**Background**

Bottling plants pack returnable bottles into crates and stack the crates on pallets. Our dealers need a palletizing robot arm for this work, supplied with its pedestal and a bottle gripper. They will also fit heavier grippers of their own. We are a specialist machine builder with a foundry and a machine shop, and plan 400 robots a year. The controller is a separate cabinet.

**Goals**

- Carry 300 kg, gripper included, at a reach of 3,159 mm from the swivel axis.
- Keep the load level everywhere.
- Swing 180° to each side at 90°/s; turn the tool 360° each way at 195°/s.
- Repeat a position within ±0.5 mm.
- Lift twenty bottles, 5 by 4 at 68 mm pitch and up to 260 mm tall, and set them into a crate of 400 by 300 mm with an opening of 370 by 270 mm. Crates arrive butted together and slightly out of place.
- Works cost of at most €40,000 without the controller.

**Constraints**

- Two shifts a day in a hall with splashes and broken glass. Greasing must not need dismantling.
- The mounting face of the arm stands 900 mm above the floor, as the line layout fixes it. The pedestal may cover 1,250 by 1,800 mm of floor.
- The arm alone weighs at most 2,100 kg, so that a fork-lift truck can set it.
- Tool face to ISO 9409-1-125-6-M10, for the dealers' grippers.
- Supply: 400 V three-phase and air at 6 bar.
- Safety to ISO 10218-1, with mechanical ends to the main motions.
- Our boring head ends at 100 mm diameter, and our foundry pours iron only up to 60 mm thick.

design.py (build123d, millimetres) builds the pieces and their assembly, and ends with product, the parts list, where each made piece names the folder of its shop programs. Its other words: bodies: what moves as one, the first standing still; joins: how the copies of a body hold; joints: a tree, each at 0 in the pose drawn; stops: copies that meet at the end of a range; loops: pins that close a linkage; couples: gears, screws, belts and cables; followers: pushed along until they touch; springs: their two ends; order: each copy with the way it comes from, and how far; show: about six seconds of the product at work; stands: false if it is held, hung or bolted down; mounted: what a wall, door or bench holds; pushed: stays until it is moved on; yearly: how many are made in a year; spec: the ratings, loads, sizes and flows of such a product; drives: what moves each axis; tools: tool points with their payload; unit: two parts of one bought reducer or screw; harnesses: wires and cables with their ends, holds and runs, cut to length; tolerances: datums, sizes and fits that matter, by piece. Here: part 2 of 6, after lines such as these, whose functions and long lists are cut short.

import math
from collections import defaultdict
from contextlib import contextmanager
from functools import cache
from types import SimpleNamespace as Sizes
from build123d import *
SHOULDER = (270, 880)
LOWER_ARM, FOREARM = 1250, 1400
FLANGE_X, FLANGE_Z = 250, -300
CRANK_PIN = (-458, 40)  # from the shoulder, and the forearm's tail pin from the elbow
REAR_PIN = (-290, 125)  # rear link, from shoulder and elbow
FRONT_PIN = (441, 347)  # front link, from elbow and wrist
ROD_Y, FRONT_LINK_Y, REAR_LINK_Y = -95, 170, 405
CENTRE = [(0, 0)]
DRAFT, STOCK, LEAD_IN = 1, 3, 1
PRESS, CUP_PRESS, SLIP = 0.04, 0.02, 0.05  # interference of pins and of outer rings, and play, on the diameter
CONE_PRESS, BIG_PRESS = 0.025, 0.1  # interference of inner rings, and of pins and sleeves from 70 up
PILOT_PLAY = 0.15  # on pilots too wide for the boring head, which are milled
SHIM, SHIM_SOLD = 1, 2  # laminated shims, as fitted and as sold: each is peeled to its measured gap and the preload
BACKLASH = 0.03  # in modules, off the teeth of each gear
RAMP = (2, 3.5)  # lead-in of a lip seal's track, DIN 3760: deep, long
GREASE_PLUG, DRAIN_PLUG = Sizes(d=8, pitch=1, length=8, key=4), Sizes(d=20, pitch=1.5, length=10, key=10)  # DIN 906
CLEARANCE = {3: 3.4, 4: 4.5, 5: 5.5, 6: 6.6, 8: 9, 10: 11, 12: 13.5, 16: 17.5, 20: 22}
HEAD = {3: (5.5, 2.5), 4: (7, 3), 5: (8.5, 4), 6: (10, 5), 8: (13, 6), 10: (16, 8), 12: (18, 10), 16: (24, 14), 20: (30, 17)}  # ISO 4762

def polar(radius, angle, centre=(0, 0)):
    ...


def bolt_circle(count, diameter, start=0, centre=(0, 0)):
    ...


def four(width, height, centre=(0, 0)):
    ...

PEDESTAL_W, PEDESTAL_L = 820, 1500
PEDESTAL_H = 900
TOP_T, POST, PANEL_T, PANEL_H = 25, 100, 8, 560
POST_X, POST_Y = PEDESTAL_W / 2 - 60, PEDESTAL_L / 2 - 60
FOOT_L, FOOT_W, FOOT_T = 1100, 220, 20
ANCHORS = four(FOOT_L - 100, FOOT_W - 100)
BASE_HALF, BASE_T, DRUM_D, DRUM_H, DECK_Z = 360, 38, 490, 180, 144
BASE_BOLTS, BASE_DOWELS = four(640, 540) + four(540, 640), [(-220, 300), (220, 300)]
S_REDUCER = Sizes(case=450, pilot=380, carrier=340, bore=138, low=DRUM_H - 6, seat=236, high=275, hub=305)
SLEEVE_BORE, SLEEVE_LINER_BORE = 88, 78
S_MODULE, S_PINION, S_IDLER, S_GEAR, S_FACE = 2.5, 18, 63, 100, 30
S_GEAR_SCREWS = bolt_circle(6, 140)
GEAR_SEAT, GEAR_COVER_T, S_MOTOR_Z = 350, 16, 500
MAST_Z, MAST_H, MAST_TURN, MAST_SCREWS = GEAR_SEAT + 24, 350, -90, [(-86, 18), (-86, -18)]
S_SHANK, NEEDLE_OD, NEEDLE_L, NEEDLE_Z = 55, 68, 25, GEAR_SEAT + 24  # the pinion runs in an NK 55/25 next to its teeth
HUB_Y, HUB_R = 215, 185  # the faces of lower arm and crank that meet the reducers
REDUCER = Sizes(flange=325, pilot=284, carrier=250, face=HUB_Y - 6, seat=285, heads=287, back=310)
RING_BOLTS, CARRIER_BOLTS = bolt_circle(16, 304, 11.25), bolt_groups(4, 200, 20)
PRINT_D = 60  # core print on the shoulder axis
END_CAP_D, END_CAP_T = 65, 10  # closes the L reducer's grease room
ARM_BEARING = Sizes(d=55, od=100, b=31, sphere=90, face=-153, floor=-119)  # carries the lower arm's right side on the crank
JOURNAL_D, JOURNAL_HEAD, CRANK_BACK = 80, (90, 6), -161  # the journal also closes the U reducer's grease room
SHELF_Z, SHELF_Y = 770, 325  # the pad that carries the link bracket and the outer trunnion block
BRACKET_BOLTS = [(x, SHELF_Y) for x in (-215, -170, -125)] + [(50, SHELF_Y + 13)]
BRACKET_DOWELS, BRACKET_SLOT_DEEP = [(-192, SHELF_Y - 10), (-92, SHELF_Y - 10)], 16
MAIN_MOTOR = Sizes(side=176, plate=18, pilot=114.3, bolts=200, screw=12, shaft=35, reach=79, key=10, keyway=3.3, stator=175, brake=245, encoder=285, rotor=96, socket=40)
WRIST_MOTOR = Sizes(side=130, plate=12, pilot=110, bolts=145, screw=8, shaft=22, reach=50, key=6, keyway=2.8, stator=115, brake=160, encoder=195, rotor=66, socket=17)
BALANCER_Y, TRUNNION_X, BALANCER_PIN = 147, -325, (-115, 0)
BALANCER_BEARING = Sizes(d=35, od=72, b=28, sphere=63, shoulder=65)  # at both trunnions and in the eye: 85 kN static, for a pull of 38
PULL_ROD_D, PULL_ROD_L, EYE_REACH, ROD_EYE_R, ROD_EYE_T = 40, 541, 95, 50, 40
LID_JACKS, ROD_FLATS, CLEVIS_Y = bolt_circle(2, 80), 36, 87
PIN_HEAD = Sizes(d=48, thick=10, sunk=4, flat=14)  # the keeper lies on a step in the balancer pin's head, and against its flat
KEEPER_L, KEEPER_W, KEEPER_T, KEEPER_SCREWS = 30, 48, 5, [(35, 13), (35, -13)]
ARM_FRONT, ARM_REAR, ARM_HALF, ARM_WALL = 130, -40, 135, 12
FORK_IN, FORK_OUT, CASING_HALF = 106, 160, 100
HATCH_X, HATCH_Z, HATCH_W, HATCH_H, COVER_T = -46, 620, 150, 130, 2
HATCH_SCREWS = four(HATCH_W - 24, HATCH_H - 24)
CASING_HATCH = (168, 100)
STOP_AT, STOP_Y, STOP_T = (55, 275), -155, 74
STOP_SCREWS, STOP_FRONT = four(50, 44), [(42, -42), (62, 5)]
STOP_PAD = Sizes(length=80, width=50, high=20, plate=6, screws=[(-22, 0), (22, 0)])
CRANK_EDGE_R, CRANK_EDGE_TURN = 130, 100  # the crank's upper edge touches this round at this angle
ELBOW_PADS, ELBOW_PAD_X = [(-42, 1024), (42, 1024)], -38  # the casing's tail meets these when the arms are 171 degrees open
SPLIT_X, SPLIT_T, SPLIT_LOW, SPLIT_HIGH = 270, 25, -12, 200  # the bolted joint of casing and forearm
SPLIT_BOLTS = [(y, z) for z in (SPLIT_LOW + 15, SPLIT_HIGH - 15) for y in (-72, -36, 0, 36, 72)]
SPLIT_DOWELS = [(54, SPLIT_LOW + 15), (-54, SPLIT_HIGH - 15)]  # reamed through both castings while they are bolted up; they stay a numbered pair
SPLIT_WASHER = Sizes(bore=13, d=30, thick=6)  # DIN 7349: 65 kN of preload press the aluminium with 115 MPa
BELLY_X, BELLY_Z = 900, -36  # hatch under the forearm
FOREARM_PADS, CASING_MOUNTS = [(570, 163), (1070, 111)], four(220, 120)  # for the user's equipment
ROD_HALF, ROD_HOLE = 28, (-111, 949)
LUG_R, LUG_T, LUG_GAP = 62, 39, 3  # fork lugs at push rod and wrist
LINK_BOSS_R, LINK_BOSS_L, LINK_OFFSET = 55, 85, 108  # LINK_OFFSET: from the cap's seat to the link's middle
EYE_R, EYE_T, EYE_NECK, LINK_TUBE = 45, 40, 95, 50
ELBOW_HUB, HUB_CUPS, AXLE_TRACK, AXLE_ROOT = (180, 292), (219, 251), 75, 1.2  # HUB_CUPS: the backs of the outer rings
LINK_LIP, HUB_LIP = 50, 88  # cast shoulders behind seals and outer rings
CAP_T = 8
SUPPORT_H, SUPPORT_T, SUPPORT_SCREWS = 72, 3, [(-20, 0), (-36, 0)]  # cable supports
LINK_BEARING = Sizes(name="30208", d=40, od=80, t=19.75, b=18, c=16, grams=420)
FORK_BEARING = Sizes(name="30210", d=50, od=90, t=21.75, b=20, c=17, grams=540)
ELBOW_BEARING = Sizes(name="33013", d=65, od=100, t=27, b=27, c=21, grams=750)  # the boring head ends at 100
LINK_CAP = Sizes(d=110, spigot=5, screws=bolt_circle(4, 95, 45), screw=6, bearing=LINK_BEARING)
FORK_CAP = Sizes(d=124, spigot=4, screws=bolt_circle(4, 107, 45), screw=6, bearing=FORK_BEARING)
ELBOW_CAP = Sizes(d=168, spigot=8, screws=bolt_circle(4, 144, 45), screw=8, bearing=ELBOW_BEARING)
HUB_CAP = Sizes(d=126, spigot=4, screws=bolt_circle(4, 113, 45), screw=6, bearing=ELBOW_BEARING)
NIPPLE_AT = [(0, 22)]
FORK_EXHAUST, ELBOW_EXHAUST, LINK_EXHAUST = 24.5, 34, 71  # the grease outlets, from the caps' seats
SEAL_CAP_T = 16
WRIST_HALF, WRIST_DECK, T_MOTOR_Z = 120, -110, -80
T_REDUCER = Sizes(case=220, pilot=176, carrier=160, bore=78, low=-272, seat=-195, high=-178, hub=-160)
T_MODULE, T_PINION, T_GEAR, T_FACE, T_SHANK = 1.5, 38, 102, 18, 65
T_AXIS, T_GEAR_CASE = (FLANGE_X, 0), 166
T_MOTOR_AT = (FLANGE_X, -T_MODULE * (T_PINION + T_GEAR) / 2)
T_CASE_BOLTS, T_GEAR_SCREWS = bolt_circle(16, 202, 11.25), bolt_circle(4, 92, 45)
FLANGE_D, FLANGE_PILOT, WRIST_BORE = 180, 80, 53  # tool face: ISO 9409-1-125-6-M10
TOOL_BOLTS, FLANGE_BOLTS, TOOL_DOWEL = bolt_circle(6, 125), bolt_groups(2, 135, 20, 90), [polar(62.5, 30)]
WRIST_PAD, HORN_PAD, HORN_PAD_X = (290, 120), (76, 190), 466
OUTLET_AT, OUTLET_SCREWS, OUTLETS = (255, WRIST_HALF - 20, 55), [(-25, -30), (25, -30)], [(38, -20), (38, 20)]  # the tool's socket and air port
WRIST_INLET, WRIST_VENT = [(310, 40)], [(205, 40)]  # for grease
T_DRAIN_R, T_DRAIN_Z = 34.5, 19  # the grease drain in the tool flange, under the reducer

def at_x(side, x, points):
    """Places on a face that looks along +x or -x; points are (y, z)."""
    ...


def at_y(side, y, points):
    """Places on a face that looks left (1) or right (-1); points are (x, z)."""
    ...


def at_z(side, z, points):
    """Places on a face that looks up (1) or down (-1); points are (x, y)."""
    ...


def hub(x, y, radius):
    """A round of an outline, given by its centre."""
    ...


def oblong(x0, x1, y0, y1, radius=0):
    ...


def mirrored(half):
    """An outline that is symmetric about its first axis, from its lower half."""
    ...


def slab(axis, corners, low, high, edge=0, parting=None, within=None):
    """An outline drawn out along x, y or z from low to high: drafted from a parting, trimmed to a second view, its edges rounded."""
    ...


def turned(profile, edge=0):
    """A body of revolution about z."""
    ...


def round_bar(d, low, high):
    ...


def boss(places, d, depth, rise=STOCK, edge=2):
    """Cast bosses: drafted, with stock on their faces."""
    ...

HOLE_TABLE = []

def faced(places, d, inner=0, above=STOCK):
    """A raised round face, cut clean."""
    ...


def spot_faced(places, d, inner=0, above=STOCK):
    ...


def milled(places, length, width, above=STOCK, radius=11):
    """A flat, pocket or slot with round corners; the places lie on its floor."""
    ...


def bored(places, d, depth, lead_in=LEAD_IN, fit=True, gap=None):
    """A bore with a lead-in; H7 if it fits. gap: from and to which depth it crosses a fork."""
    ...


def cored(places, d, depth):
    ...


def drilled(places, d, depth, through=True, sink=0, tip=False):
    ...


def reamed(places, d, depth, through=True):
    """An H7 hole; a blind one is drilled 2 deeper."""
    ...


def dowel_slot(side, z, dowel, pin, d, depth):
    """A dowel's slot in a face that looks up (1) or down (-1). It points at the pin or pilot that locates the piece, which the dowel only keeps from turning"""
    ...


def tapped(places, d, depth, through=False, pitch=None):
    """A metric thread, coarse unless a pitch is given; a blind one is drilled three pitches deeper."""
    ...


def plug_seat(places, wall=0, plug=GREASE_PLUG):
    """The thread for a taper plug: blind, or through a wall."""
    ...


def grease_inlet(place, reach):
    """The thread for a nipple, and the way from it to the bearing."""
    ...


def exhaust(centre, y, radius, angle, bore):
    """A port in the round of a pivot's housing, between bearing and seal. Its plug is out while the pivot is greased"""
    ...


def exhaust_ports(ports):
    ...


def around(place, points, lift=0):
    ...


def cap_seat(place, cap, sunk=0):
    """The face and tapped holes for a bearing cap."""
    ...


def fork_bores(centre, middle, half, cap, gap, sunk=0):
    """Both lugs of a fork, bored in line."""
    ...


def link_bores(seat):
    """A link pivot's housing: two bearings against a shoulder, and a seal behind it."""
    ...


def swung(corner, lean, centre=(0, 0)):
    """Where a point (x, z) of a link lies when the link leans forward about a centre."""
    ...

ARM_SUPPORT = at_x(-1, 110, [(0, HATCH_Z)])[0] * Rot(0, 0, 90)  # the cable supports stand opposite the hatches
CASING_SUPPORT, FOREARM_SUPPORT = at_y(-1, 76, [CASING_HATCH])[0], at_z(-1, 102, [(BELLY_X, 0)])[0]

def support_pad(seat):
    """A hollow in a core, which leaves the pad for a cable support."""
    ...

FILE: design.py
@cache
def lower_arm_skin():
    side = [(-58, -165, 70), (ARM_FRONT, -165, 110), (ARM_FRONT, 1040, 400), hub(0, LOWER_ARM, 85), (ARM_REAR - 4, 1130, 80), (ARM_REAR - 4, 880, 200), (ARM_REAR + 8, 810, 200),
            (ARM_REAR, 740, 200), (ARM_REAR, 520, 200), (ARM_REAR + 8, 460, 200), (-58, 300, 300)]
    front = [(-150, -200), (200, -200), (200, 170, 60), (156, 290, 300), (ARM_HALF, 500, 300), (ARM_HALF, 880, 200), (FORK_OUT - 3, 1120, 200), (FORK_OUT - 3, 1400),
             (3 - FORK_OUT, 1400), (3 - FORK_OUT, 1120, 200), (-ARM_HALF, 880, 200), (-ARM_HALF, 500, 200), (-150, 380, 200)]
    with BuildPart() as skin:
        add(slab("y", side, -220, 220, 14, 0, slab("x", front, -200, 200)))
        add(at_y(1, HUB_Y, CENTRE)[0] * turned([(0, -44), (2 * HUB_R, -44), (2 * HUB_R - 2, STOCK), (0, STOCK)], 8))
        add(slab("y", [(-45, -70), (-45, 70), hub(*BALANCER_PIN, ROD_EYE_R)], CLEVIS_Y - STOCK, BALANCER_Y - ROD_EYE_T / 2 - 4))  # clevis lug for the balancer
        for s in (1, -1):
            boss(at_y(s, s * FORK_OUT, [(0, LOWER_ARM)]), ELBOW_CAP.d + 4, 40)
        add(slab("y", oblong(STOP_AT[0] - 55, STOP_AT[0] + 55, STOP_AT[1] - 45, STOP_AT[1] + 45, 12), STOP_Y - STOCK, -140, 0, -140))
        add(slab("x", oblong(-HATCH_H / 2 - 3, HATCH_H / 2 + 3, HATCH_Z - HATCH_W / 2 - 3, HATCH_Z + HATCH_W / 2 + 3, 18), HATCH_X, -20))
        boss(at_y(-1, ARM_BEARING.face, CENTRE), ARM_BEARING.od + 36, 44)
    return skin.part


@cache
def lower_arm_core():
    side = [(-42, -149, 56), (ARM_FRONT - 15, -149, 96), (ARM_FRONT - 14, 700, 300), (96, 960, 100), (80, 1100, 15), (-26, 1100, 15), (-18, 810, 200), (-18, 460, 200), (-42, 290, 200)]
    front = [(-136, -200), (166, -200), (166, 190, 60), (140, 300, 200), (ARM_HALF - ARM_WALL, 500, 200), (ARM_HALF - ARM_WALL, 900, 100), (98, 1010, 100), (98, 1200),
             (-98, 1200), (-98, 1010, 100), (ARM_WALL - ARM_HALF, 900, 100), (ARM_WALL - ARM_HALF, 500, 200), (-136, 380, 200)]
    throat = [(-130, 1062), (55, 1062, 30), (84, 955, 6), (112, 955, 6), (133, 720), (180, 720), (180, 1380), (-130, 1380)]
    fork = [(-70, 700), (70, 700), (FORK_IN, 980, 200), (FORK_IN, 1400), (-FORK_IN, 1400), (-FORK_IN, 980, 200)]
    mouth = [(-105, -210), (140, -210), (140, -75, 30), (30, -35, 30), hub(0, 70, 30), (-30, -35, 30), (-105, -75, 30)]
    with BuildPart() as core:
        add(slab("y", side, -200, 200, 10, None, slab("x", front, -200, 200)))
        add(at_y(1, 0, CENTRE)[0] * turned([(0, -150), (ARM_BEARING.od + 34, -150), (ARM_BEARING.od + 32, -107), (0, -107)], 4), mode=Mode.SUBTRACT)
        support_pad(ARM_SUPPORT)
        recess = centred(172, 84, 6, (0, ELBOW_PADS[0][1] + 12))  # for the elbow's stop pads
        add(slab("x", recess, ELBOW_PAD_X, ELBOW_PAD_X + 20, 3), mode=Mode.SUBTRACT)
        add(slab("x", recess, -90, ELBOW_PAD_X, 2))
        add(slab("y", throat, -200, 200, 0, None, slab("x", fork, -200, 200)))
        add(at_y(1, 0, CENTRE)[0] * round_bar(PRINT_D, -170, 230))
        add(slab("x", mouth, -25, 180))  # the harness comes in here
        add(slab("x", oblong(22 - HATCH_H / 2, HATCH_H / 2 - 22, HATCH_Z - HATCH_W / 2 + 22, HATCH_Z + HATCH_W / 2 - 22, 18), -90, 0))
    return core.part


ARM_HATCH = at_x(-1, HATCH_X, [(0, HATCH_Z)])[0] * Rot(0, 0, 90)
KEEPER_SEAT = at_y(-1, CLEVIS_Y, [BALANCER_PIN])[0] * Rot(0, 0, 90)
ARM_EXHAUSTS = [exhaust((0, LOWER_ARM), side * (FORK_OUT - ELBOW_EXHAUST), 87, 70, ELBOW_BEARING.od) for side in (1, -1)]


def make_lower_arm():
    with BuildPart() as arm:
        add(lower_arm_skin())
        add(lower_arm_core(), mode=Mode.SUBTRACT)
        faced(at_y(1, HUB_Y, CENTRE), 2 * HUB_R + 4)
        bored(at_y(1, HUB_Y, CENTRE), REDUCER.carrier + PILOT_PLAY, HUB_Y - REDUCER.face)
        tapped(at_y(1, REDUCER.face, CARRIER_BOLTS), 16, 26)
        bored(at_y(1, REDUCER.face, CENTRE), END_CAP_D, END_CAP_T)
        faced(at_y(-1, ARM_BEARING.face, CENTRE), ARM_BEARING.od + 42, ARM_BEARING.od - 10)
        bored(at_y(-1, ARM_BEARING.face, CENTRE), ARM_BEARING.od - CUP_PRESS, ARM_BEARING.floor - ARM_BEARING.face)
        cored(at_y(-1, ARM_BEARING.floor, CENTRE), HUB_LIP, 13)
        spot_faced([KEEPER_SEAT * Pos(0, 0, -PIN_HEAD.sunk)], PIN_HEAD.d + 2, above=PIN_HEAD.sunk + STOCK)
        spot_faced(around(KEEPER_SEAT, [(PIN_HEAD.flat + KEEPER_L / 2, y) for _, y in KEEPER_SCREWS]), PIN_HEAD.d + 2)
        tapped(around(KEEPER_SEAT, KEEPER_SCREWS), 8, 18)
        bored(at_y(1, REDUCER.face, [BALANCER_PIN]), BALANCER_BEARING.d, REDUCER.face - CLEVIS_Y, 0)
        spot_faced(at_y(1, REDUCER.face, [BALANCER_PIN]), 46, above=6)
        fork_bores((0, LOWER_ARM), 0, FORK_OUT, ELBOW_CAP, FORK_IN)
        exhaust_ports(ARM_EXHAUSTS)
        stop = at_y(-1, STOP_Y, [STOP_AT])
        milled(stop, 124, 104)
        tapped(around(stop[0], STOP_SCREWS), 16, 20, True)
        tapped(around(ARM_HATCH, HATCH_SCREWS), 6, 12)
        tapped(around(ARM_SUPPORT, SUPPORT_SCREWS), 6, 12)
        tapped([hole for pad in at_x(-1, ELBOW_PAD_X, ELBOW_PADS) for hole in around(pad, STOP_PAD.screws)], 6, 12)
    return arm.part


FORK_HALF = ROD_HALF + LUG_GAP + LUG_T  # from the push rod's middle to a cap's seat
WEIGHT_Y, WEIGHT_T = -182, 140  # steel, as the foundry pours iron to 60 thick only
WEIGHT_AT = (-705, -95)
WEIGHT_BOLTS = four(130, 90, WEIGHT_AT)


def rod_gap(corners):
    return slab("y", corners, ROD_Y - ROD_HALF - LUG_GAP, ROD_Y + ROD_HALF + LUG_GAP)


@cache
def drive_crank_skin():
    side = [hub(0, 0, CRANK_EDGE_R), (*swung((CRANK_EDGE_R, 282), -CRANK_EDGE_TURN), 150), hub(*CRANK_PIN, LUG_R + 4), (-560, -10, 40), (-805, -10, 30), (-805, -178, 30), (-600, -178, 80), (-430, -95, 150), (-220, -80, 300)]
    plan = [(-850, WEIGHT_Y + 4), (-590, WEIGHT_Y + 4, 60), (-530, -162, 60), (-395, -162, 60), (-265, -210, 100), (200, -210), (200, CRANK_BACK + 3), (-275, CRANK_BACK + 3, 100), (-360, -127, 60), (-850, -127)]
    with BuildPart() as skin:
        add(slab("y", side, -230, -100, 5, None, slab("z", plan, -300, 300)))
        add(at_y(-1, -HUB_Y, CENTRE)[0] * turned([(0, -54), (2 * HUB_R, -54), (2 * HUB_R - 2, STOCK), (0, STOCK)], 8))
        add(slab("y", [hub(*CRANK_PIN, LUG_R), (-490, -88, 20), (-330, -76, 20), (-330, -20, 40)], -150, ROD_Y + FORK_HALF - 3, 5))
        add(slab("z", [(-400, -150), (-260, -180), (-172, -180), (-172, CRANK_BACK), (-335, -32, 40), (-400, -32)], -74, -38, 6))  # ties the fork's inner lug to the hub
        for z in (-45, 5, 52):  # ribs
            add(slab("z", [(-392, -160), (-290, -214, 40), (-150, -214), (-150, -165)], z - 8, z + 8, 3))
        for s in (1, -1):
            boss(at_y(s, ROD_Y + s * FORK_HALF, [CRANK_PIN]), FORK_CAP.d + 2, 30)
        add(slab("y", oblong(-797, -612, -168, -22, 22), WEIGHT_Y - STOCK, -170))
    return skin.part


@cache
def drive_crank_core():
    with BuildPart() as core:
        add(rod_gap([(-570, -42), (-400, -42, 40), (-300, 20), (-300, 150), (-570, 150)]))
        add(at_y(1, 0, CENTRE)[0] * round_bar(PRINT_D, -230, -150))
    return core.part


CRANK_EXHAUSTS = [exhaust(CRANK_PIN, ROD_Y + side * (FORK_HALF - FORK_EXHAUST), radius, 115, FORK_BEARING.od) for side, radius in ((1, LUG_R + 2), (-1, LUG_R + 4))]


def make_drive_crank():
    with BuildPart() as crank:
        add(drive_crank_skin())
        add(drive_crank_core(), mode=Mode.SUBTRACT)
        faced(at_y(-1, -HUB_Y, CENTRE), 2 * HUB_R + 4)
        bored(at_y(-1, -HUB_Y, CENTRE), REDUCER.carrier + PILOT_PLAY, HUB_Y - REDUCER.face)
        tapped(at_y(-1, -REDUCER.face, CARRIER_BOLTS), 16, 26)
        bored(at_y(-1, -REDUCER.face, CENTRE), JOURNAL_HEAD[0] + 2, JOURNAL_HEAD[1], fit=False)
        bored(at_y(-1, JOURNAL_HEAD[1] - REDUCER.face, CENTRE), JOURNAL_D, REDUCER.face + CRANK_BACK)
        fork_bores(CRANK_PIN, ROD_Y, FORK_HALF, FORK_CAP, ROD_HALF + LUG_GAP, STOCK)
        exhaust_ports(CRANK_EXHAUSTS)
        milled(at_y(-1, WEIGHT_Y, [WEIGHT_AT]), 200, 160)
        tapped(at_y(-1, WEIGHT_Y, WEIGHT_BOLTS), 20, 36)
    return crank.part


@cache
def counterweight_skin():
    side = [(-590, -215, 40), (-560, 40, 100), (-520, 170, 100), (-535, 425, 36), (-770, 425, 60), (-890, 120, 500), (-885, -170, 50)]
    end = [(WEIGHT_Y - WEIGHT_T, -300), (WEIGHT_Y + STOCK, -300), (WEIGHT_Y + STOCK, 500), (WEIGHT_Y - 50, 500), (WEIGHT_Y - WEIGHT_T, 240, 400)]
    return slab("y", side, WEIGHT_Y - WEIGHT_T - 20, WEIGHT_Y + 20, 22, WEIGHT_Y - 30, slab("x", end, -1000, -400))


@cache
def counterweight_core():  # slinging hole
    return at_y(1, WEIGHT_Y, [WEIGHT_AT])[0] * turned([(0, -WEIGHT_T - 10), (36, -WEIGHT_T - 10), (36, -10), (70, -10), (72, 10), (0, 10)], 2.5)


def make_counterweight():
    with BuildPart() as weight:
        add(counterweight_skin())
        add(counterweight_core(), mode=Mode.SUBTRACT)
        milled(at_y(1, WEIGHT_Y, [(-705, 105)]), 380, 650)
        drilled(at_y(1, WEIGHT_Y, WEIGHT_BOLTS), CLEARANCE[20], WEIGHT_T - 40)
        bored(at_y(-1, WEIGHT_Y - WEIGHT_T, WEIGHT_BOLTS), 36, 40, 0, False)
        tapped(at_z(1, 425, [(x, WEIGHT_Y - 30) for x in (-590, -710)]), 16, 26)  # for eye bolts
    return weight.part


@cache
def push_rod_skin():
    side = [hub(0, 0, 60), (-20, 150, 300), (-108, 270, 200), (-108, 830, 100), (-52, 905, 80), (-48, 1030, 150), hub(0, LOWER_ARM, 60), (-258, 985, 260), (-258, 300, 260)]
    with BuildPart() as skin:
        add(slab("y", side, -23, 23, 7, 0))
        for s in (1, -1):
            boss(at_y(s, s * ROD_HALF, [(0, 0), (0, LOWER_ARM)]), 96, 12)
    return skin.part


@cache
def push_rod_core():
    return at_y(1, 0, [ROD_HOLE])[0] * turned([(0, -50), (58, -50), (60, -23), (48, -15), (48, 15), (60, 23), (58, 50), (0, 50)])  # slinging hole


def make_push_rod():
    pins = [(0, 0), (0, LOWER_ARM)]
    with BuildPart() as rod:
        add(push_rod_skin())
        add(push_rod_core(), mode=Mode.SUBTRACT)
        for s in (1, -1):
            faced(at_y(s, s * ROD_HALF, pins), 102, 40)
        bored(at_y(1, ROD_HALF, pins), FORK_BEARING.d, 2 * ROD_HALF + STOCK + 1)
    return rod.part


@cache
def elbow_casing_skin():
    side = [hub(*CRANK_PIN, LUG_R + 2), (-175, 32, 120), (-100, 5, 40), hub(0, 0, 80), (110, SPLIT_LOW, 60), (SPLIT_X + 60, SPLIT_LOW, 20), (SPLIT_X + 60, SPLIT_HIGH, 20), (-130, SPLIT_HIGH, 300)]
    half, tail = CASING_HALF - 3, FORK_HALF - 3
    plan = [(-560, ROD_Y - tail), (-330, ROD_Y - tail, 60), (-150, -half, 100), (400, -half), (400, half), (-220, half, 100), (-365, ROD_Y + tail, 60), (-560, ROD_Y + tail)]
    with BuildPart() as skin:
        add(slab("y", side, -200, 140, 10, -60, slab("z", plan, -200, 300)))
        split(bisect_by=Plane.YZ.offset(SPLIT_X + STOCK), keep=Keep.BOTTOM)
        for s in (1, -1):
            boss(at_y(s, s * CASING_HALF, CENTRE), 124, 12)
            boss(at_y(s, ROD_Y + s * FORK_HALF, [CRANK_PIN]), FORK_CAP.d + 5, 25)
        x, z = CASING_HATCH
        add(slab("y", oblong(x - HATCH_W / 2, x + HATCH_W / 2, z - HATCH_H / 2, z + HATCH_H / 2, 18), -CASING_HALF - STOCK, -90, 0, -90))
        add(slab("y", oblong(165, 215, 45, 95, 6), 90, CASING_HALF + 5, 2, 90))  # pad for the zeroing gauge
        boss(at_z(1, SPLIT_HIGH + 3, CASING_MOUNTS), 26, 10, 0)
    return skin.part


@cache
def elbow_casing_core():
    side = [(-345, 104, 8), (-330, 52, 10), (-268, 34, 12), (-160, 50, 60), (-60, 8, 60), (SPLIT_X - 28, 4, 12), (SPLIT_X - 28, SPLIT_HIGH - 15, 12), (-128, SPLIT_HIGH - 15, 280)]
    plan = [(-360, -146), (-330, -146, 40), (-145, -84, 100), (400, -84), (400, 84), (-215, 84, 90), (-360, -39)]
    x, z = CASING_HATCH
    with BuildPart() as core:
        add(slab("y", side, -200, 140, 8, None, slab("z", plan, -200, 300)))
        for s in (1, -1):
            add(at_y(s, s * 36, CENTRE)[0] * round_bar(128, 0, 70), mode=Mode.SUBTRACT)
        support_pad(CASING_SUPPORT)
        add(slab("z", oblong(-165, 205, -35, 35, 20), -120, 70))  # the harness crosses between the two pins
        add(slab("x", oblong(-66, 66, 42, 148, 20), 200, SPLIT_X + 50))
        add(slab("y", oblong(x - HATCH_W / 2 + 22, x + HATCH_W / 2 - 22, z - HATCH_H / 2 + 22, z + HATCH_H / 2 - 22, 18), -140, -60))
        add(rod_gap([(-570, -80), (-270, -80), (-300, 20, 40), (-385, 85, 40), (-400, 170), (-570, 170)]))
    return core.part


CASING_HATCH_SEAT = at_y(-1, -CASING_HALF, [CASING_HATCH])[0]
CASING_EXHAUSTS = [exhaust(CRANK_PIN, ROD_Y + side * (FORK_HALF - FORK_EXHAUST), LUG_R + 3, 150, FORK_BEARING.od) for side in (1, -1)]


def split_face(side):
    """The joint face of casing and forearm, cut with the flank of an end mill from left and right."""
    for s in (1, -1):
        milled(at_y(s, -s, [(SPLIT_X + side * 12, (SPLIT_LOW + SPLIT_HIGH) / 2)]), 24, SPLIT_HIGH - SPLIT_LOW + 44, CASING_HALF)


def make_elbow_casing():
    with BuildPart() as casing:
        add(elbow_casing_skin())
        add(elbow_casing_core(), mode=Mode.SUBTRACT)
        for s in (1, -1):
            spot_faced(at_y(s, s * CASING_HALF, CENTRE), 130, 70)
        bored(at_y(-1, -CASING_HALF, CENTRE), 80, 2 * CASING_HALF, gap=(CASING_HALF - 35, CASING_HALF + 35))
        fork_bores(CRANK_PIN, ROD_Y, FORK_HALF, FORK_CAP, ROD_HALF + LUG_GAP, STOCK)
        exhaust_ports(CASING_EXHAUSTS)
        milled([CASING_HATCH_SEAT], HATCH_W + 6, HATCH_H + 6)
        tapped(around(CASING_HATCH_SEAT, HATCH_SCREWS), 6, 12)
        tapped(around(CASING_SUPPORT, SUPPORT_SCREWS), 6, 12)
        tapped(at_z(1, SPLIT_HIGH + 3, CASING_MOUNTS), 8, 10)
        tapped(at_y(1, CASING_HALF + 5, [(190, 70)]), 10, 10)
        split_face(1)
        tapped(at_x(1, SPLIT_X, SPLIT_BOLTS), 12, 23)
        reamed(at_x(1, SPLIT_X, SPLIT_DOWELS), 8, 16, False)
    return casing.part


WRIST_FORK = WRIST_HALF + LUG_GAP + LUG_T  # to the caps' seats


@cache
def forearm_skin():
    side = [(200, 24, 20), (600, 24, 900), (735, 0, 100), (795, BELLY_Z + 5, 100), (1010, BELLY_Z + 5, 300), (1220, -58, 300), hub(FOREARM, 0, 69), (470, 166, 900), (200, 166, 20)]
    plan = mirrored([(150, -95), (1080, -74, 150), (1300, -WRIST_FORK - CAP_T, 60), (1500, -WRIST_FORK - CAP_T)])
    with BuildPart() as skin:
        add(slab("y", side, -190, 190, 12, 0, slab("z", plan, -200, 300)))
        split(bisect_by=Plane.YZ.offset(SPLIT_X + 10), keep=Keep.TOP)
        add(slab("x", oblong(3 - CASING_HALF, CASING_HALF - 3, SPLIT_LOW, SPLIT_HIGH, 10), SPLIT_X - STOCK, SPLIT_X + SPLIT_T + STOCK))
        add(slab("z", oblong(BELLY_X - HATCH_W / 2 - 3, BELLY_X + HATCH_W / 2 + 3, -HATCH_H / 2 - 1, HATCH_H / 2 + 1, 18), BELLY_Z, 0))
        for x, z in FOREARM_PADS:
            add(slab("z", centred(40, 132, 6, (x, 0)), z - 16, z, 2))
        for s in (1, -1):  # stop pads under the fork
            add(slab("z", centred(64, 34, 6, (1248, s * 106)), -68, -48, 3))
    return skin.part


@cache
def forearm_core():
    side = [(210, 40, 12), (600, 40, 900), (745, 15, 100), (800, -15, 100), (1010, -15, 300), (1220, -42, 300), (1340, -46, 12), (1340, 58, 12), (470, 150, 900), (210, 150, 12)]
    plan = mirrored([(150, -80), (1085, -59, 150), (1200, -108, 60), (1400, -108)])
    gap = WRIST_HALF + LUG_GAP
    with BuildPart() as core:
        add(slab("y", side, -190, 190, 8, None, slab("z", plan, -200, 300)))
        support_pad(FOREARM_SUPPORT)
        add(slab("y", [(1285, -110), (1520, -110), (1520, 150), (1085, 150), (1120, 70, 12), (1160, 68, 60), (1285, 22, 20)], -gap, gap))  # the wrist folds back into this
        add(slab("y", [(1160, 68), (1215, 48), (1215, 150), (1160, 150)], -WRIST_FORK, WRIST_FORK))
        add(slab("z", oblong(BELLY_X - HATCH_W / 2 + 22, BELLY_X + HATCH_W / 2 - 22, 22 - HATCH_H / 2, HATCH_H / 2 - 22, 18), -80, 10))
    return core.part


BELLY_HATCH = at_z(-1, BELLY_Z, [(BELLY_X, 0)])[0]
FOREARM_EXHAUSTS = [exhaust((FOREARM, 0), side * (WRIST_FORK - FORK_EXHAUST), 67, 65, FORK_BEARING.od) for side in (1, -1)]


def make_forearm():
    with BuildPart() as forearm:
        add(forearm_skin())
        add(forearm_core(), mode=Mode.SUBTRACT)
        fork_bores((FOREARM, 0), 0, WRIST_FORK, FORK_CAP, WRIST_HALF + LUG_GAP, CAP_T)
        exhaust_ports(FOREARM_EXHAUSTS)
        split_face(-1)
        for side, edge in ((1, SPLIT_HIGH), (-1, SPLIT_LOW)):  # the washers' seats
            milled(at_z(side, edge - side * (SPLIT_WASHER.d + 1), [(SPLIT_X + SPLIT_T + 12, 0)]), 24, 2 * CASING_HALF + 24, SPLIT_WASHER.d + 1)
        drilled(at_x(-1, SPLIT_X, SPLIT_BOLTS), CLEARANCE[12], SPLIT_T)
        reamed(at_x(1, SPLIT_X + SPLIT_T, SPLIT_DOWELS), 8, SPLIT_T)
        tapped(around(BELLY_HATCH, HATCH_SCREWS), 6, 12)
        tapped(around(FOREARM_SUPPORT, SUPPORT_SCREWS), 6, 12)
        tapped([Pos(x, y, z) for x, z in FOREARM_PADS for y in (-50, 50)], 8, 13)
    return forearm.part


FRONT_SEAT = at_y(1, FRONT_LINK_Y + LINK_OFFSET, [FRONT_PIN])[0]

REAR_SEAT = at_y(-1, REAR_LINK_Y - LINK_OFFSET, [REAR_PIN])[0]
HORN_SEAT = at_y(-1, FRONT_LINK_Y - LINK_OFFSET, [FRONT_PIN])[0]
BRACKET_SEAT = at_y(1, REAR_LINK_Y + LINK_OFFSET, [(SHOULDER[0] + REAR_PIN[0], SHOULDER[1] + REAR_PIN[1])])[0]


def link_exhaust(seat, angle):
    x, y, z = (seat * Pos(0, 0, -LINK_EXHAUST)).position
    return exhaust((x, z), y, LINK_BOSS_R + 1.5, angle, 62)


ELBOW_CRANK_EXHAUSTS = [exhaust(CENTRE[0], ELBOW_HUB[0] + 14, HUB_CAP.d / 2 + 4, 270, ELBOW_BEARING.od), link_exhaust(FRONT_SEAT, 40), link_exhaust(REAR_SEAT, 180)]
HORN_EXHAUSTS, BRACKET_EXHAUSTS = [link_exhaust(HORN_SEAT, 60)], [link_exhaust(BRACKET_SEAT, 120)]


@cache
def elbow_crank_skin():
    def jog(thick):
        return slab("z", [(-400, 306), (-235, 306, 50), (-130, 212, 70), (600, 212), (600, 212 + thick), (-120, 212 + thick, 50), (-222, 306 + thick, 70), (-400, 306 + thick)], -200, 500)

    with BuildPart() as skin:
        add(slab("y", [hub(0, 0, 58), hub(*FRONT_PIN, 40), hub(*REAR_PIN, 40)], 200, 400, 6, None, jog(30)))
        rib = [hub(REAR_PIN[0], REAR_PIN[1] + 26, 18), hub(FRONT_PIN[0] - 10, FRONT_PIN[1] + 24, 18)]
        add(slab("y", rib, 200, 400, 5, None, Pos(0, 3, 0) * jog(56)))
        boss(at_y(1, ELBOW_HUB[1], CENTRE), HUB_CAP.d + 4, ELBOW_HUB[1] - ELBOW_HUB[0])
        add(slab("y", bolt_circle(4, 48, 0, (230, 230)), 208, 220, 2))  # pad for the zeroing gauge
        boss([FRONT_SEAT, REAR_SEAT], 2 * LINK_BOSS_R, LINK_BOSS_L)
    return skin.part


def make_elbow_crank():
    seat = at_y(1, ELBOW_HUB[1], CENTRE)[0]
    with BuildPart() as crank:
        add(elbow_crank_skin())
        cap_seat(seat, HUB_CAP)
        bored([seat], ELBOW_BEARING.od - CUP_PRESS, ELBOW_HUB[1] - HUB_CUPS[1])
        cored(at_y(1, HUB_CUPS[1], CENTRE), HUB_LIP, HUB_CUPS[1] - HUB_CUPS[0] + STOCK + 1)
        bored(at_y(-1, ELBOW_HUB[0], CENTRE), ELBOW_BEARING.od - CUP_PRESS, HUB_CUPS[0] - ELBOW_HUB[0])
        link_bores(FRONT_SEAT)
        link_bores(REAR_SEAT)
        exhaust_ports(ELBOW_CRANK_EXHAUSTS)
    return crank.part


@cache
def link_bracket_skin():
    x, z = SHOULDER[0] + REAR_PIN[0], SHOULDER[1] + REAR_PIN[1]
    knee = [(308, SHELF_Z + 8), (400, SHELF_Z + 8, 30), (500, 845, 30), (500, z), (438, z), (438, 905, 25), (370, 880, 40), (308, 830, 20)]
    with BuildPart() as skin:
        add(slab("z", oblong(-238, 76, SHELF_Y - 21, SHELF_Y + 45, 12), SHELF_Z - STOCK, SHELF_Z + 32, 3))
        add(slab("x", knee, x - 52, x + 52, 6))
        add(slab("z", [(-200, 350), (x, 350), (x, 470), (x - 50, 470)], SHELF_Z + 14, 900, 0, None, slab("x", [(350, SHELF_Z + 14), (400, SHELF_Z + 14), (470, 835), (470, 875), (350, 800)], -300, 100)))  # gusset
        boss([BRACKET_SEAT], 2 * LINK_BOSS_R, LINK_BOSS_L)
    return skin.part


@cache
def link_bracket_core():
    x = SHOULDER[0] + REAR_PIN[0]
    with BuildPart() as core:
        add(slab("y", oblong(x - 34, x + 34, 862, 926, 10), 465, 540, 5))
        add(slab("x", [(280, 806), (385, 806, 20), (440, 846, 12), (420, 940), (280, 940)], x - 30, x + 30, 5))
    return core.part


def make_link_bracket():
    with BuildPart() as bracket:
        add(link_bracket_skin())
        add(link_bracket_core(), mode=Mode.SUBTRACT)
        milled(at_z(-1, SHELF_Z, [(-81, SHELF_Y + 8)]), 330, 86)
        drilled(at_z(-1, SHELF_Z, BRACKET_BOLTS), CLEARANCE[16], 32)
        reamed(at_z(-1, SHELF_Z, BRACKET_DOWELS[1:]), 10, 32)
        dowel_slot(-1, SHELF_Z, *BRACKET_DOWELS, 10, BRACKET_SLOT_DEEP)
        drilled(at_z(1, SHELF_Z + 32, BRACKET_DOWELS[:1]), CLEARANCE[10], 32 - BRACKET_SLOT_DEEP, False, tip=True)  # the dowel is driven in through it
        spot_faced(at_z(1, SHELF_Z + 30, BRACKET_BOLTS), 30, above=2)
        link_bores(BRACKET_SEAT)
        exhaust_ports(BRACKET_EXHAUSTS)
    return bracket.part


@cache
def wrist_housing_skin():
    low = T_REDUCER.seat + 2
    side = [hub(0, 0, LUG_R), (-48, -88, 20), (-10, -112, 30), (48, -118, 60), (140, low, 20), (392, low, 12), (392, 12, 30), (462, 140, 30), (462, 245, 150), hub(*FRONT_PIN, 50), (335, 285, 200), (52, 62, 30)]
    with BuildPart() as skin:
        add(slab("y", side, 2 - WRIST_HALF, WRIST_HALF - 2, 9))
        add(slab("x", [(-200, -112), (-95, -112, 20), (72, 290, 60), (72, 450), (-200, 450)], 150, 600), mode=Mode.SUBTRACT)  # the front wall narrows to the horn
        inside = [(-150, -250), (60, -250), (122, -150, 20), (122, WRIST_DECK + STOCK, 10), (376, WRIST_DECK + STOCK, 8), (376, 16, 30), (446, 144, 30), (446, 270, 20), (300, 330), (-150, 330)]
        add(slab("y", inside, -68, WRIST_HALF - 20), mode=Mode.SUBTRACT)
        add(slab("y", [(135, WRIST_DECK + STOCK, 25), (376, WRIST_DECK + STOCK, 8), (376, 300), (20, 300), (50, 50, 40)], -200, -60), mode=Mode.SUBTRACT)  # open on the right
        for s in (1, -1):
            boss(at_y(s, s * WRIST_HALF, CENTRE), 104, 54)
        boss([HORN_SEAT], 2 * LINK_BOSS_R, LINK_BOSS_L)
        boss(at_z(-1, T_REDUCER.seat, [T_AXIS]), T_REDUCER.case + 6, 30)
        x, y = T_MOTOR_AT
        add(slab("z", oblong(x - 68, x + 68, y - 68, y + 58, 22), -135, T_MOTOR_Z + STOCK, 5))
        add(Pos(x, y) * turned([(0, -180), (96, -180), (116, -125), (0, -125)], 8))
        x, z = WRIST_PAD
        add(slab("y", oblong(x - 33, x + 33, z - 38, z + 38, 8), WRIST_HALF - 10, WRIST_HALF + 3, 2))
        add(slab("x", centred(60, 60, 8, HORN_PAD), HORN_PAD_X - 12, HORN_PAD_X, 2))
    return skin.part


@cache
def wrist_housing_core():
    with BuildPart() as core:  # gear case
        add(Pos(*T_AXIS, T_REDUCER.seat) * turned([(0, -30), (T_GEAR_CASE, -30), (T_GEAR_CASE, 65), (0, 65)], 3))
        add(slab("z", oblong(142, 374, -100, 100, 40), T_REDUCER.seat + 29, T_REDUCER.seat + 66, 5))
    return core.part


WRIST_SUPPORT = Pos(158, 10, WRIST_DECK) * Rot(0, 0, 180)
OUTLET_SEAT = Pos(*OUTLET_AT) * Rot(0, 0, -90)


def make_wrist_housing():
    motor, under = at_z(1, T_MOTOR_Z, [T_MOTOR_AT]), at_z(-1, T_REDUCER.seat, [T_AXIS])
    with BuildPart() as wrist:
        add(wrist_housing_skin())
        add(wrist_housing_core(), mode=Mode.SUBTRACT)
        for s in (1, -1):
            spot_faced(at_y(s, s * WRIST_HALF, CENTRE), 110, 60)
        bored(at_y(-1, -WRIST_HALF, CENTRE), 70, 2 * WRIST_HALF, gap=(54, 2 * WRIST_HALF - 54))
        link_bores(HORN_SEAT)
        tapped(at_y(1, WRIST_HALF + 3, four(42, 52, WRIST_PAD)), 6, 12)  # for the user's valve box
        faced(under, T_REDUCER.case + 12, 150)
        bored(under, T_REDUCER.pilot + SLIP, 16)
        tapped(around(under[0], T_CASE_BOLTS), 8, 18)
        milled(at_z(1, WRIST_DECK, [(FLANGE_X + 2, 5)]), 200, 100)
        bored(at_z(1, WRIST_DECK, [T_AXIS]), 80, 9)
        bored(at_z(1, WRIST_DECK - 9, [T_AXIS]), 68, 16, 0, False)
        tapped(around(WRIST_SUPPORT, SUPPORT_SCREWS), 6, 12)
        tapped([OUTLET_SEAT * hole for hole in at_x(1, 0, OUTLET_SCREWS)], 6, 11)
        tapped(at_x(1, HORN_PAD_X, four(40, 40, HORN_PAD)), 6, 12)
        tapped(at_x(1, 392, [(30, -85)]), 8, 8)  # for a hose clip
        tapped(at_z(1, WRIST_DECK, WRIST_INLET), 6, 19, True)
        plug_seat(at_z(1, WRIST_DECK, WRIST_VENT), 19)
        exhaust_ports(HORN_EXHAUSTS)
        milled(motor, 146, 146)
        bored(motor, WRIST_MOTOR.pilot, 5)
        bored([motor[0] * Pos(0, 0, -5)], 85, 23)
        bored([motor[0] * Pos(0, 0, -28)], 68, 58, 0, False)
        tapped(around(motor[0], bolt_circle(4, WRIST_MOTOR.bolts, 45)), 8, 20)
    return wrist.part


# ================================================================ turned pieces
def lathed(profile):
    """The turned blank of a piece: its outside from the low end to the high end, then its inside back again."""
    HOLE_TABLE.append(Sizes(kind="turn", profile=profile))
    add(turned(profile))


def stepped(start, steps, bore=0, lead_in=LEAD_IN, ramp=None):
    """The profile of a shaft or sleeve: from start through (diameter, up to z), its ends chamfered. ramp: the z at which a seal is led onto its track."""
    points = []
    for d, end in steps:
        points, start = points + [(d, start), (d, end)], end
    low, high = points[0][1], points[-1][1]
    corners = [(*points[0], lead_in), *points[1:-1], (*points[-1], lead_in)]
    if ramp is not None:
        track = max(p for p in points if p[1] == ramp)
        corners[points.index(track)] = (*track, *RAMP)
    return corners + ([(bore, high, 0.5), (bore, low, 0.5)] if bore else [(0, high), (0, low)])


def bearing_cap(cap, inside, thick=CAP_T):
    spigot = cap.bearing.od - 3 * SLIP
    lathed([(spigot, SHIM - cap.spigot, 0.5), (spigot, 0), (cap.d, 0), (cap.d, thick, 1.5), *inside, (cap.bearing.od - 11, SHIM - cap.spigot)])
    drilled(at_z(1, thick, cap.screws), CLEARANCE[cap.screw], thick)


def closed_cap(cap):
    with BuildPart() as part:
        bearing_cap(cap, [(0, CAP_T), (0, 3), (cap.bearing.od - 11, 3)])
        tapped(at_z(1, CAP_T, NIPPLE_AT), 6, CAP_T - 3, True)
    return part.part


def make_link_cap():
    return closed_cap(LINK_CAP)


def make_fork_cap():
    return closed_cap(FORK_CAP)


def make_elbow_cap():
    return closed_cap(ELBOW_CAP)


def make_hub_cap():
    return closed_cap(HUB_CAP)


SEAL_CAP_NIPPLE = at_x(1, ELBOW_CAP.d / 2, [(0, 6)])[0]  # in the rim, as the elbow crank covers the face


def make_elbow_seal_cap():
    floor = SEAL_CAP_T - 8
    with BuildPart() as cap:
        bearing_cap(ELBOW_CAP, [(90, SEAL_CAP_T, 0.5), (90, floor), (82, floor), (82, 1), (ELBOW_BEARING.od - 11, 1)], SEAL_CAP_T)
        bored(at_z(1, SEAL_CAP_T, ELBOW_CAP.screws), 15, SEAL_CAP_T - CAP_T, 0, False)
        grease_inlet(SEAL_CAP_NIPPLE, 44)
    return cap.part


LINK_EYE_Z = EYE_T / 2 - LINK_OFFSET


def make_link_pin():  # z from the cap's seat
    b = LINK_BEARING
    with BuildPart() as pin:
        lathed(stepped(LINK_EYE_Z - EYE_T + 1, [(30 + PRESS, LINK_EYE_Z), (b.d + CONE_PRESS, b.t - 70), (48, -LINK_CAP.spigot - b.t), (b.d + CONE_PRESS, -6)], ramp=LINK_EYE_Z))
        tapped(at_z(-1, LINK_EYE_Z - EYE_T + 1, CENTRE), 10, 26)
    return pin.part


def make_end_washer():
    with BuildPart() as washer:
        lathed([(58, 0, 0.5), (58, 8, 2), (22.6, 8), (CLEARANCE[10], 2.2), (CLEARANCE[10], 0)])
    return washer.part


FORK_SHOULDER = -FORK_CAP.spigot - FORK_BEARING.t
ELBOW_SHOULDER = -ELBOW_CAP.spigot - ELBOW_BEARING.t


def make_rod_pin():  # z from the cap's seat; its collar stops on the push rod and is one seal's track
    seat = FORK_BEARING.d + 0.03
    with BuildPart() as pin:
        lathed(stepped(5 - 2 * FORK_HALF, [(seat, -LUG_T - LUG_GAP), (70, FORK_SHOULDER), (seat, -5)], ramp=FORK_SHOULDER))
    return pin.part


def make_seal_sleeve():
    with BuildPart() as sleeve:
        lathed(stepped(-LUG_T - LUG_GAP, [(70, FORK_SHOULDER)], FORK_BEARING.d + 0.2, ramp=FORK_SHOULDER))
    return sleeve.part


def make_wrist_pin():
    face = -LUG_T - LUG_GAP
    with BuildPart() as pin:
        lathed(stepped(face - 50, [(70 + BIG_PRESS, face), (78, face + 2), (70, FORK_SHOULDER), (FORK_BEARING.d + CONE_PRESS, -5)], ramp=FORK_SHOULDER))
        tapped(at_z(1, -5, CENTRE), 20, 32)  # for a puller
    return pin.part


ELBOW_PIN_STEPS = [(80 + BIG_PRESS, CASING_HALF - FORK_OUT), (88, CASING_HALF - FORK_OUT + 3), (80, ELBOW_SHOULDER), (ELBOW_BEARING.d + CONE_PRESS, -9)]
HUB_CONES = (HUB_CUPS[0] - ELBOW_BEARING.t, HUB_CUPS[1] + ELBOW_BEARING.t)  # the elbow crank's bearings stand back to back
AXLE_WASHER_T = 12


def make_elbow_pin():
    with BuildPart() as pin:
        lathed(stepped(-122, ELBOW_PIN_STEPS, ramp=ELBOW_SHOULDER))
        tapped(at_z(1, ELBOW_PIN_STEPS[-1][1], CENTRE), 20, 32)  # for a puller
    return pin.part


def make_elbow_axle():  # the left elbow pin, which runs on at full size to carry the elbow crank
    end = HUB_CONES[1] - FORK_OUT - 1
    with BuildPart() as axle:
        lathed(stepped(-122, ELBOW_PIN_STEPS[:-1] + [(ELBOW_BEARING.d + CONE_PRESS, end)], ramp=ELBOW_SHOULDER))
        rims = axle.edges().filter_by(GeomType.CIRCLE)
        fillet([rims.filter_by_position(Axis.Z, z - 0.1, z + 0.1).sort_by(SortBy.RADIUS)[0] for _, z in ELBOW_PIN_STEPS[:-1]], AXLE_ROOT)
        tapped(at_z(1, end, CENTRE), 16, 32)
    return axle.part


def make_axle_sleeve():  # the track of two seals, between the elbow's bearing and the crank's
    with BuildPart() as sleeve:
        lathed(stepped(FORK_OUT - ELBOW_CAP.spigot - HUB_CONES[0], [(AXLE_TRACK, 0)], ELBOW_BEARING.d + 0.2, 0.5, ramp=0))
    return sleeve.part


def make_bearing_spacer():  # the screw clamps both inner rings on it and on the shim that sets their preload
    with BuildPart() as spacer:
        lathed(stepped(0, [(AXLE_TRACK, HUB_CUPS[1] - HUB_CUPS[0] - SHIM)], ELBOW_BEARING.d + 0.2, 0.5))
    return spacer.part


def make_axle_washer():
    with BuildPart() as washer:
        lathed([(78, 0, 0.5), (78, AXLE_WASHER_T, 2), (36.1, AXLE_WASHER_T), (CLEARANCE[16], 2.7), (CLEARANCE[16], 0)])
    return washer.part


def make_crank_journal():  # z is the robot's y; the bearing's inner ring is free to slide on it
    b, (head, deep) = ARM_BEARING, JOURNAL_HEAD
    with BuildPart() as journal:
        lathed(stepped(0.2 - REDUCER.face, [(head, deep - REDUCER.face), (JOURNAL_D + BIG_PRESS, CRANK_BACK + 5), (b.d + 11, b.floor - b.b - 0.5), (b.d - 0.02, b.floor + 1)], ramp=CRANK_BACK + 5))
        tapped(at_z(-1, 0.2 - REDUCER.face, CENTRE), 20, 32)  # for a puller
    return journal.part


SLEEVE_TOP = MAST_Z + 4


def make_swivel_sleeve():
    top = SLEEVE_TOP - S_REDUCER.low
    with BuildPart() as sleeve:
        lathed(stepped(DECK_Z - S_REDUCER.low, [(100 + BIG_PRESS, 0), (108, 4), (100, top)], SLEEVE_BORE, ramp=top))
    return sleeve.part


def make_sleeve_liner():  # hangs on its collar, and keeps the harness off the sleeve and both its edges
    seat, free, bore, low = SLEEVE_BORE + 0.15, SLEEVE_BORE - 0.5, SLEEVE_LINER_BORE, DECK_Z - SLEEVE_TOP - 10
    with BuildPart() as liner:
        lathed([(free, low, 0.5), (free, -32), (seat, -30), (seat, 0), (98, 0), (98, 10, 1.5),
                (bore + 12, 10), (bore + 6, 8), (bore + 2, 4), (bore, -2), (bore, low + 6), (bore + 2, low + 2), (bore + 6, low)])
    return liner.part


def make_wrist_sleeve():
    top = WRIST_DECK + 4 - FLANGE_Z - 12
    with BuildPart() as sleeve:
        lathed(stepped(0, [(60 + 1.5 * PRESS, top)], WRIST_BORE, ramp=top))
    return sleeve.part


T_DRAIN = at_y(-1, -FLANGE_D / 2, [(0, T_DRAIN_Z)])[0]


def make_tool_flange():
    top = T_REDUCER.low - FLANGE_Z
    with BuildPart() as flange:
        lathed([(160, 0, 1), (160, 8), (FLANGE_D, 8, 1), (FLANGE_D, top, 1), (T_REDUCER.bore - SLIP, top), (T_REDUCER.bore - SLIP, top + 6, 1),
                (60, top + 6, 1), (60, 12), (WRIST_BORE, 12), (WRIST_BORE, 8), (FLANGE_PILOT, 8), (FLANGE_PILOT, 0, 1)])
        drilled(at_z(-1, 0, FLANGE_BOLTS), CLEARANCE[10], top)
        bored(at_z(-1, 0, FLANGE_BOLTS), 18, 11, 0, False)
        tapped(at_z(-1, 0, TOOL_BOLTS), 10, 17)
        reamed(at_z(-1, 0, TOOL_DOWEL), 10, 12, False)
        drilled(at_z(1, top + 6, [(0, -T_DRAIN_R)]), 5, top + 6 - T_DRAIN_Z, False, tip=True)
        drilled([T_DRAIN], GREASE_PLUG.d - GREASE_PLUG.pitch, FLANGE_D / 2 - T_DRAIN_R, False, tip=True)
        plug_seat([T_DRAIN])
    return flange.part


# ---------------------------------------------------------------- gears
# Servo gears have their flanks ground after hardening; this shop grinds rounds only, so they are hobbed to size
def toothed(module, teeth, backlash=BACKLASH):
    """The outline of a 20 degree involute gear, a tooth on +x."""
    pitch = module * teeth / 2
    base, root, tip = pitch * math.cos(math.radians(20)), pitch - 1.25 * module, pitch + module

    def half(r):
        rolled = math.acos(base / r)
        return math.degrees(module * (math.pi - 2 * backlash) / (4 * pitch) + math.tan(math.radians(20)) - math.radians(20) - math.tan(rolled) + rolled)

    foot = max(base, root)
    radii, edges = (foot, foot + 0.45 * (tip - foot), tip), []
    for k in range(teeth):
        middle = 360 * k / teeth
        for s in (-1, 1):
            edges.append(Edge.make_three_point_arc(*(polar(r, middle + s * half(r)) for r in radii)))
            if root < base:
                edges.append(Edge.make_line(polar(root, middle + s * half(foot)), polar(foot, middle + s * half(foot))))
        edges.append(Edge.make_line(polar(tip, middle - half(tip)), polar(tip, middle + half(tip))))
        edges.append(Edge.make_line(polar(root, middle + half(foot)), polar(root, middle + 360 / teeth - half(foot))))
    return Face(Wire(edges))


def hobbed(module, teeth, low, high):
    HOLE_TABLE.append(Sizes(kind="hob", module=module, teeth=teeth, low=low, high=high))
    add(round_bar(module * (teeth + 4), low, high) - Pos(0, 0, low) * Solid.extrude(toothed(module, teeth), (0, 0, high - low)), mode=Mode.SUBTRACT)


def keyway(motor, low, high):
    """DIN 6885 keyway in a hub, for a motor's shaft or the lever shaft."""
    reach = motor.shaft / 2 + motor.keyway
    HOLE_TABLE.append(Sizes(kind="keyway", width=motor.key, reach=reach, low=low, high=high))
    add(slab("z", oblong(0, reach, -motor.key / 2, motor.key / 2), low, high), mode=Mode.SUBTRACT)


def make_swivel_gear():
    tip = S_MODULE * (S_GEAR + 2)
    with BuildPart() as gear:
        lathed([(tip, 0), (tip, S_FACE), (216, S_FACE, 1), (216, 18), (120, 18), (120, 0, 1)])
        drilled(at_z(1, 18, S_GEAR_SCREWS), CLEARANCE[8], 18)
        hobbed(S_MODULE, S_GEAR, 0, S_FACE)
    return gear.part


def make_idler_gear():
    tip = S_MODULE * (S_IDLER + 2)
    with BuildPart() as gear:
        lathed([(tip, 0), (tip, S_FACE), (72, S_FACE), (72, S_FACE + 4, 1), (46, S_FACE + 4), (46, S_FACE), (52 - CUP_PRESS, S_FACE), (52 - CUP_PRESS, 0, 1)])
        hobbed(S_MODULE, S_IDLER, 0, S_FACE)
    return gear.part


def make_idler_pin():
    with BuildPart() as pin:
        lathed(stepped(-22, [(20 + PRESS, -STOCK), (32, 0), (25.01, 44), (20 - SLIP, 52)]))
    return pin.part


PINION_WEB = 13  # under the head of the screw in the motor's shaft
S_PINION_END, T_PINION_END = S_REDUCER.hub - 2 - S_MOTOR_Z, T_REDUCER.hub - 2 - T_MOTOR_Z


def pinion(motor, module, teeth, end, face, shank, neck, screw):
    """z from the motor's face; the shank is the seal's track, wider than the teeth that pass its lip, and a screw draws the pinion onto the shaft."""
    tip, floor, well = module * (teeth + 2), -motor.reach, HEAD[screw][0] + 2
    with BuildPart() as part:
        lathed([(tip, end), (tip, end + face), (neck, end + face), (neck, end + face + 22), (shank, end + face + 22, 2.5, 6), (shank, -10, 1),
                (motor.shaft, -10, 1), (motor.shaft, floor), (CLEARANCE[screw], floor), (CLEARANCE[screw], floor - PINION_WEB), (well, floor - PINION_WEB), (well, end)])
        keyway(motor, floor + 6, -10)
        hobbed(module, teeth, end, end + face)
    return part.part


def make_swivel_pinion():
    return pinion(MAIN_MOTOR, S_MODULE, S_PINION, S_PINION_END, S_FACE + 4, S_SHANK, 38, 8)


def make_wrist_pinion():
    return pinion(WRIST_MOTOR, T_MODULE, T_PINION, T_PINION_END, T_FACE + 4, T_SHANK, 50, 6)


def make_wrist_gear():
    tip = T_MODULE * (T_GEAR + 2)
    with BuildPart() as gear:
        lathed([(tip, 0), (tip, T_FACE), (76, T_FACE, 1), (76, 0, 1)])
        drilled(at_z(1, T_FACE, T_GEAR_SCREWS), CLEARANCE[6], T_FACE)
        hobbed(T_MODULE, T_GEAR, 0, T_FACE)
    return gear.part


# ================================================================ sawn, cut and milled pieces
def sawn(length, **section):
    """A length of stock along z from 0: round (d), tube (d, wall), rect (w, h) or box (w, h, wall, r)."""
    HOLE_TABLE.append(Sizes(kind="saw", length=length, section=section))
    wall, r = section.get("wall"), section.get("r", 0)
    for inset, mode in [(0, Mode.ADD)] + [(wall, Mode.SUBTRACT)] * bool(wall):
        if "d" in section:
            add(round_bar(section["d"] - 2 * inset, 0, length), mode=mode)
        else:
            x, y = section["w"] / 2 - inset, section["h"] / 2 - inset
            add(slab("z", oblong(-x, x, -y, y, max(r - inset, 0)), 0, length), mode=mode)


def plate(corners, thick):
    add(slab("z", corners, 0, thick))


def centred(length, width, radius=0, at=(0, 0)):
    return oblong(at[0] - length / 2, at[0] + length / 2, at[1] - width / 2, at[1] + width / 2, radius)


def pierced(points, d, thick):
    with Locations(*points):
        add(round_bar(d, 0, thick), mode=Mode.SUBTRACT)


def make_pedestal_top():
    with BuildPart() as top:
        plate(centred(PEDESTAL_W, PEDESTAL_L, 10), TOP_T)
        tapped(at_z(1, TOP_T, BASE_BOLTS), 20, TOP_T, True)
    return top.part


def make_pedestal_post():
    with BuildPart() as post:
        sawn(PEDESTAL_H - TOP_T - FOOT_T, type="box", w=POST, h=POST, wall=8, r=12)
        drilled(at_x(1, POST / 2, [(0, 60)]), 8, 8)  # vent
    return post.part


def make_pedestal_side():
    with BuildPart() as side:
        plate(centred(2 * POST_Y - POST, PANEL_H), PANEL_T)
    return side.part


def make_pedestal_end():
    with BuildPart() as end:
        plate(centred(2 * POST_X - POST, PANEL_H), PANEL_T)
    return end.part


PANEL_OUT = 26  # from a post's middle to a panel's inner face


def make_pedestal_web():
    with BuildPart() as web:
        plate(centred(2 * (POST_X + PANEL_OUT), PANEL_H / 2), PANEL_T)
    return web.part


def make_pedestal_foot():
    with BuildPart() as foot:
        plate(centred(FOOT_L, FOOT_W, 15), FOOT_T)
        pierced(ANCHORS, 26, FOOT_T)
    return foot.part


def make_link_eye():
    with BuildPart() as eye:
        plate([hub(0, 0, EYE_R), (62, -28, 30), (EYE_NECK, -28), (EYE_NECK, 28), (62, 28, 30)], EYE_T)
        bored(at_z(1, EYE_T, CENTRE), 30, EYE_T)
    return eye.part


def link_tube(centres):
    with BuildPart() as tube:
        sawn(centres - 2 * EYE_NECK, type="box", w=LINK_TUBE, h=EYE_T, wall=4, r=6)
        drilled(at_x(1, LINK_TUBE / 2, [(0, 40)]), 4, 4)  # vent
    return tube.part


def make_rear_link_tube():
    return link_tube(LOWER_ARM)
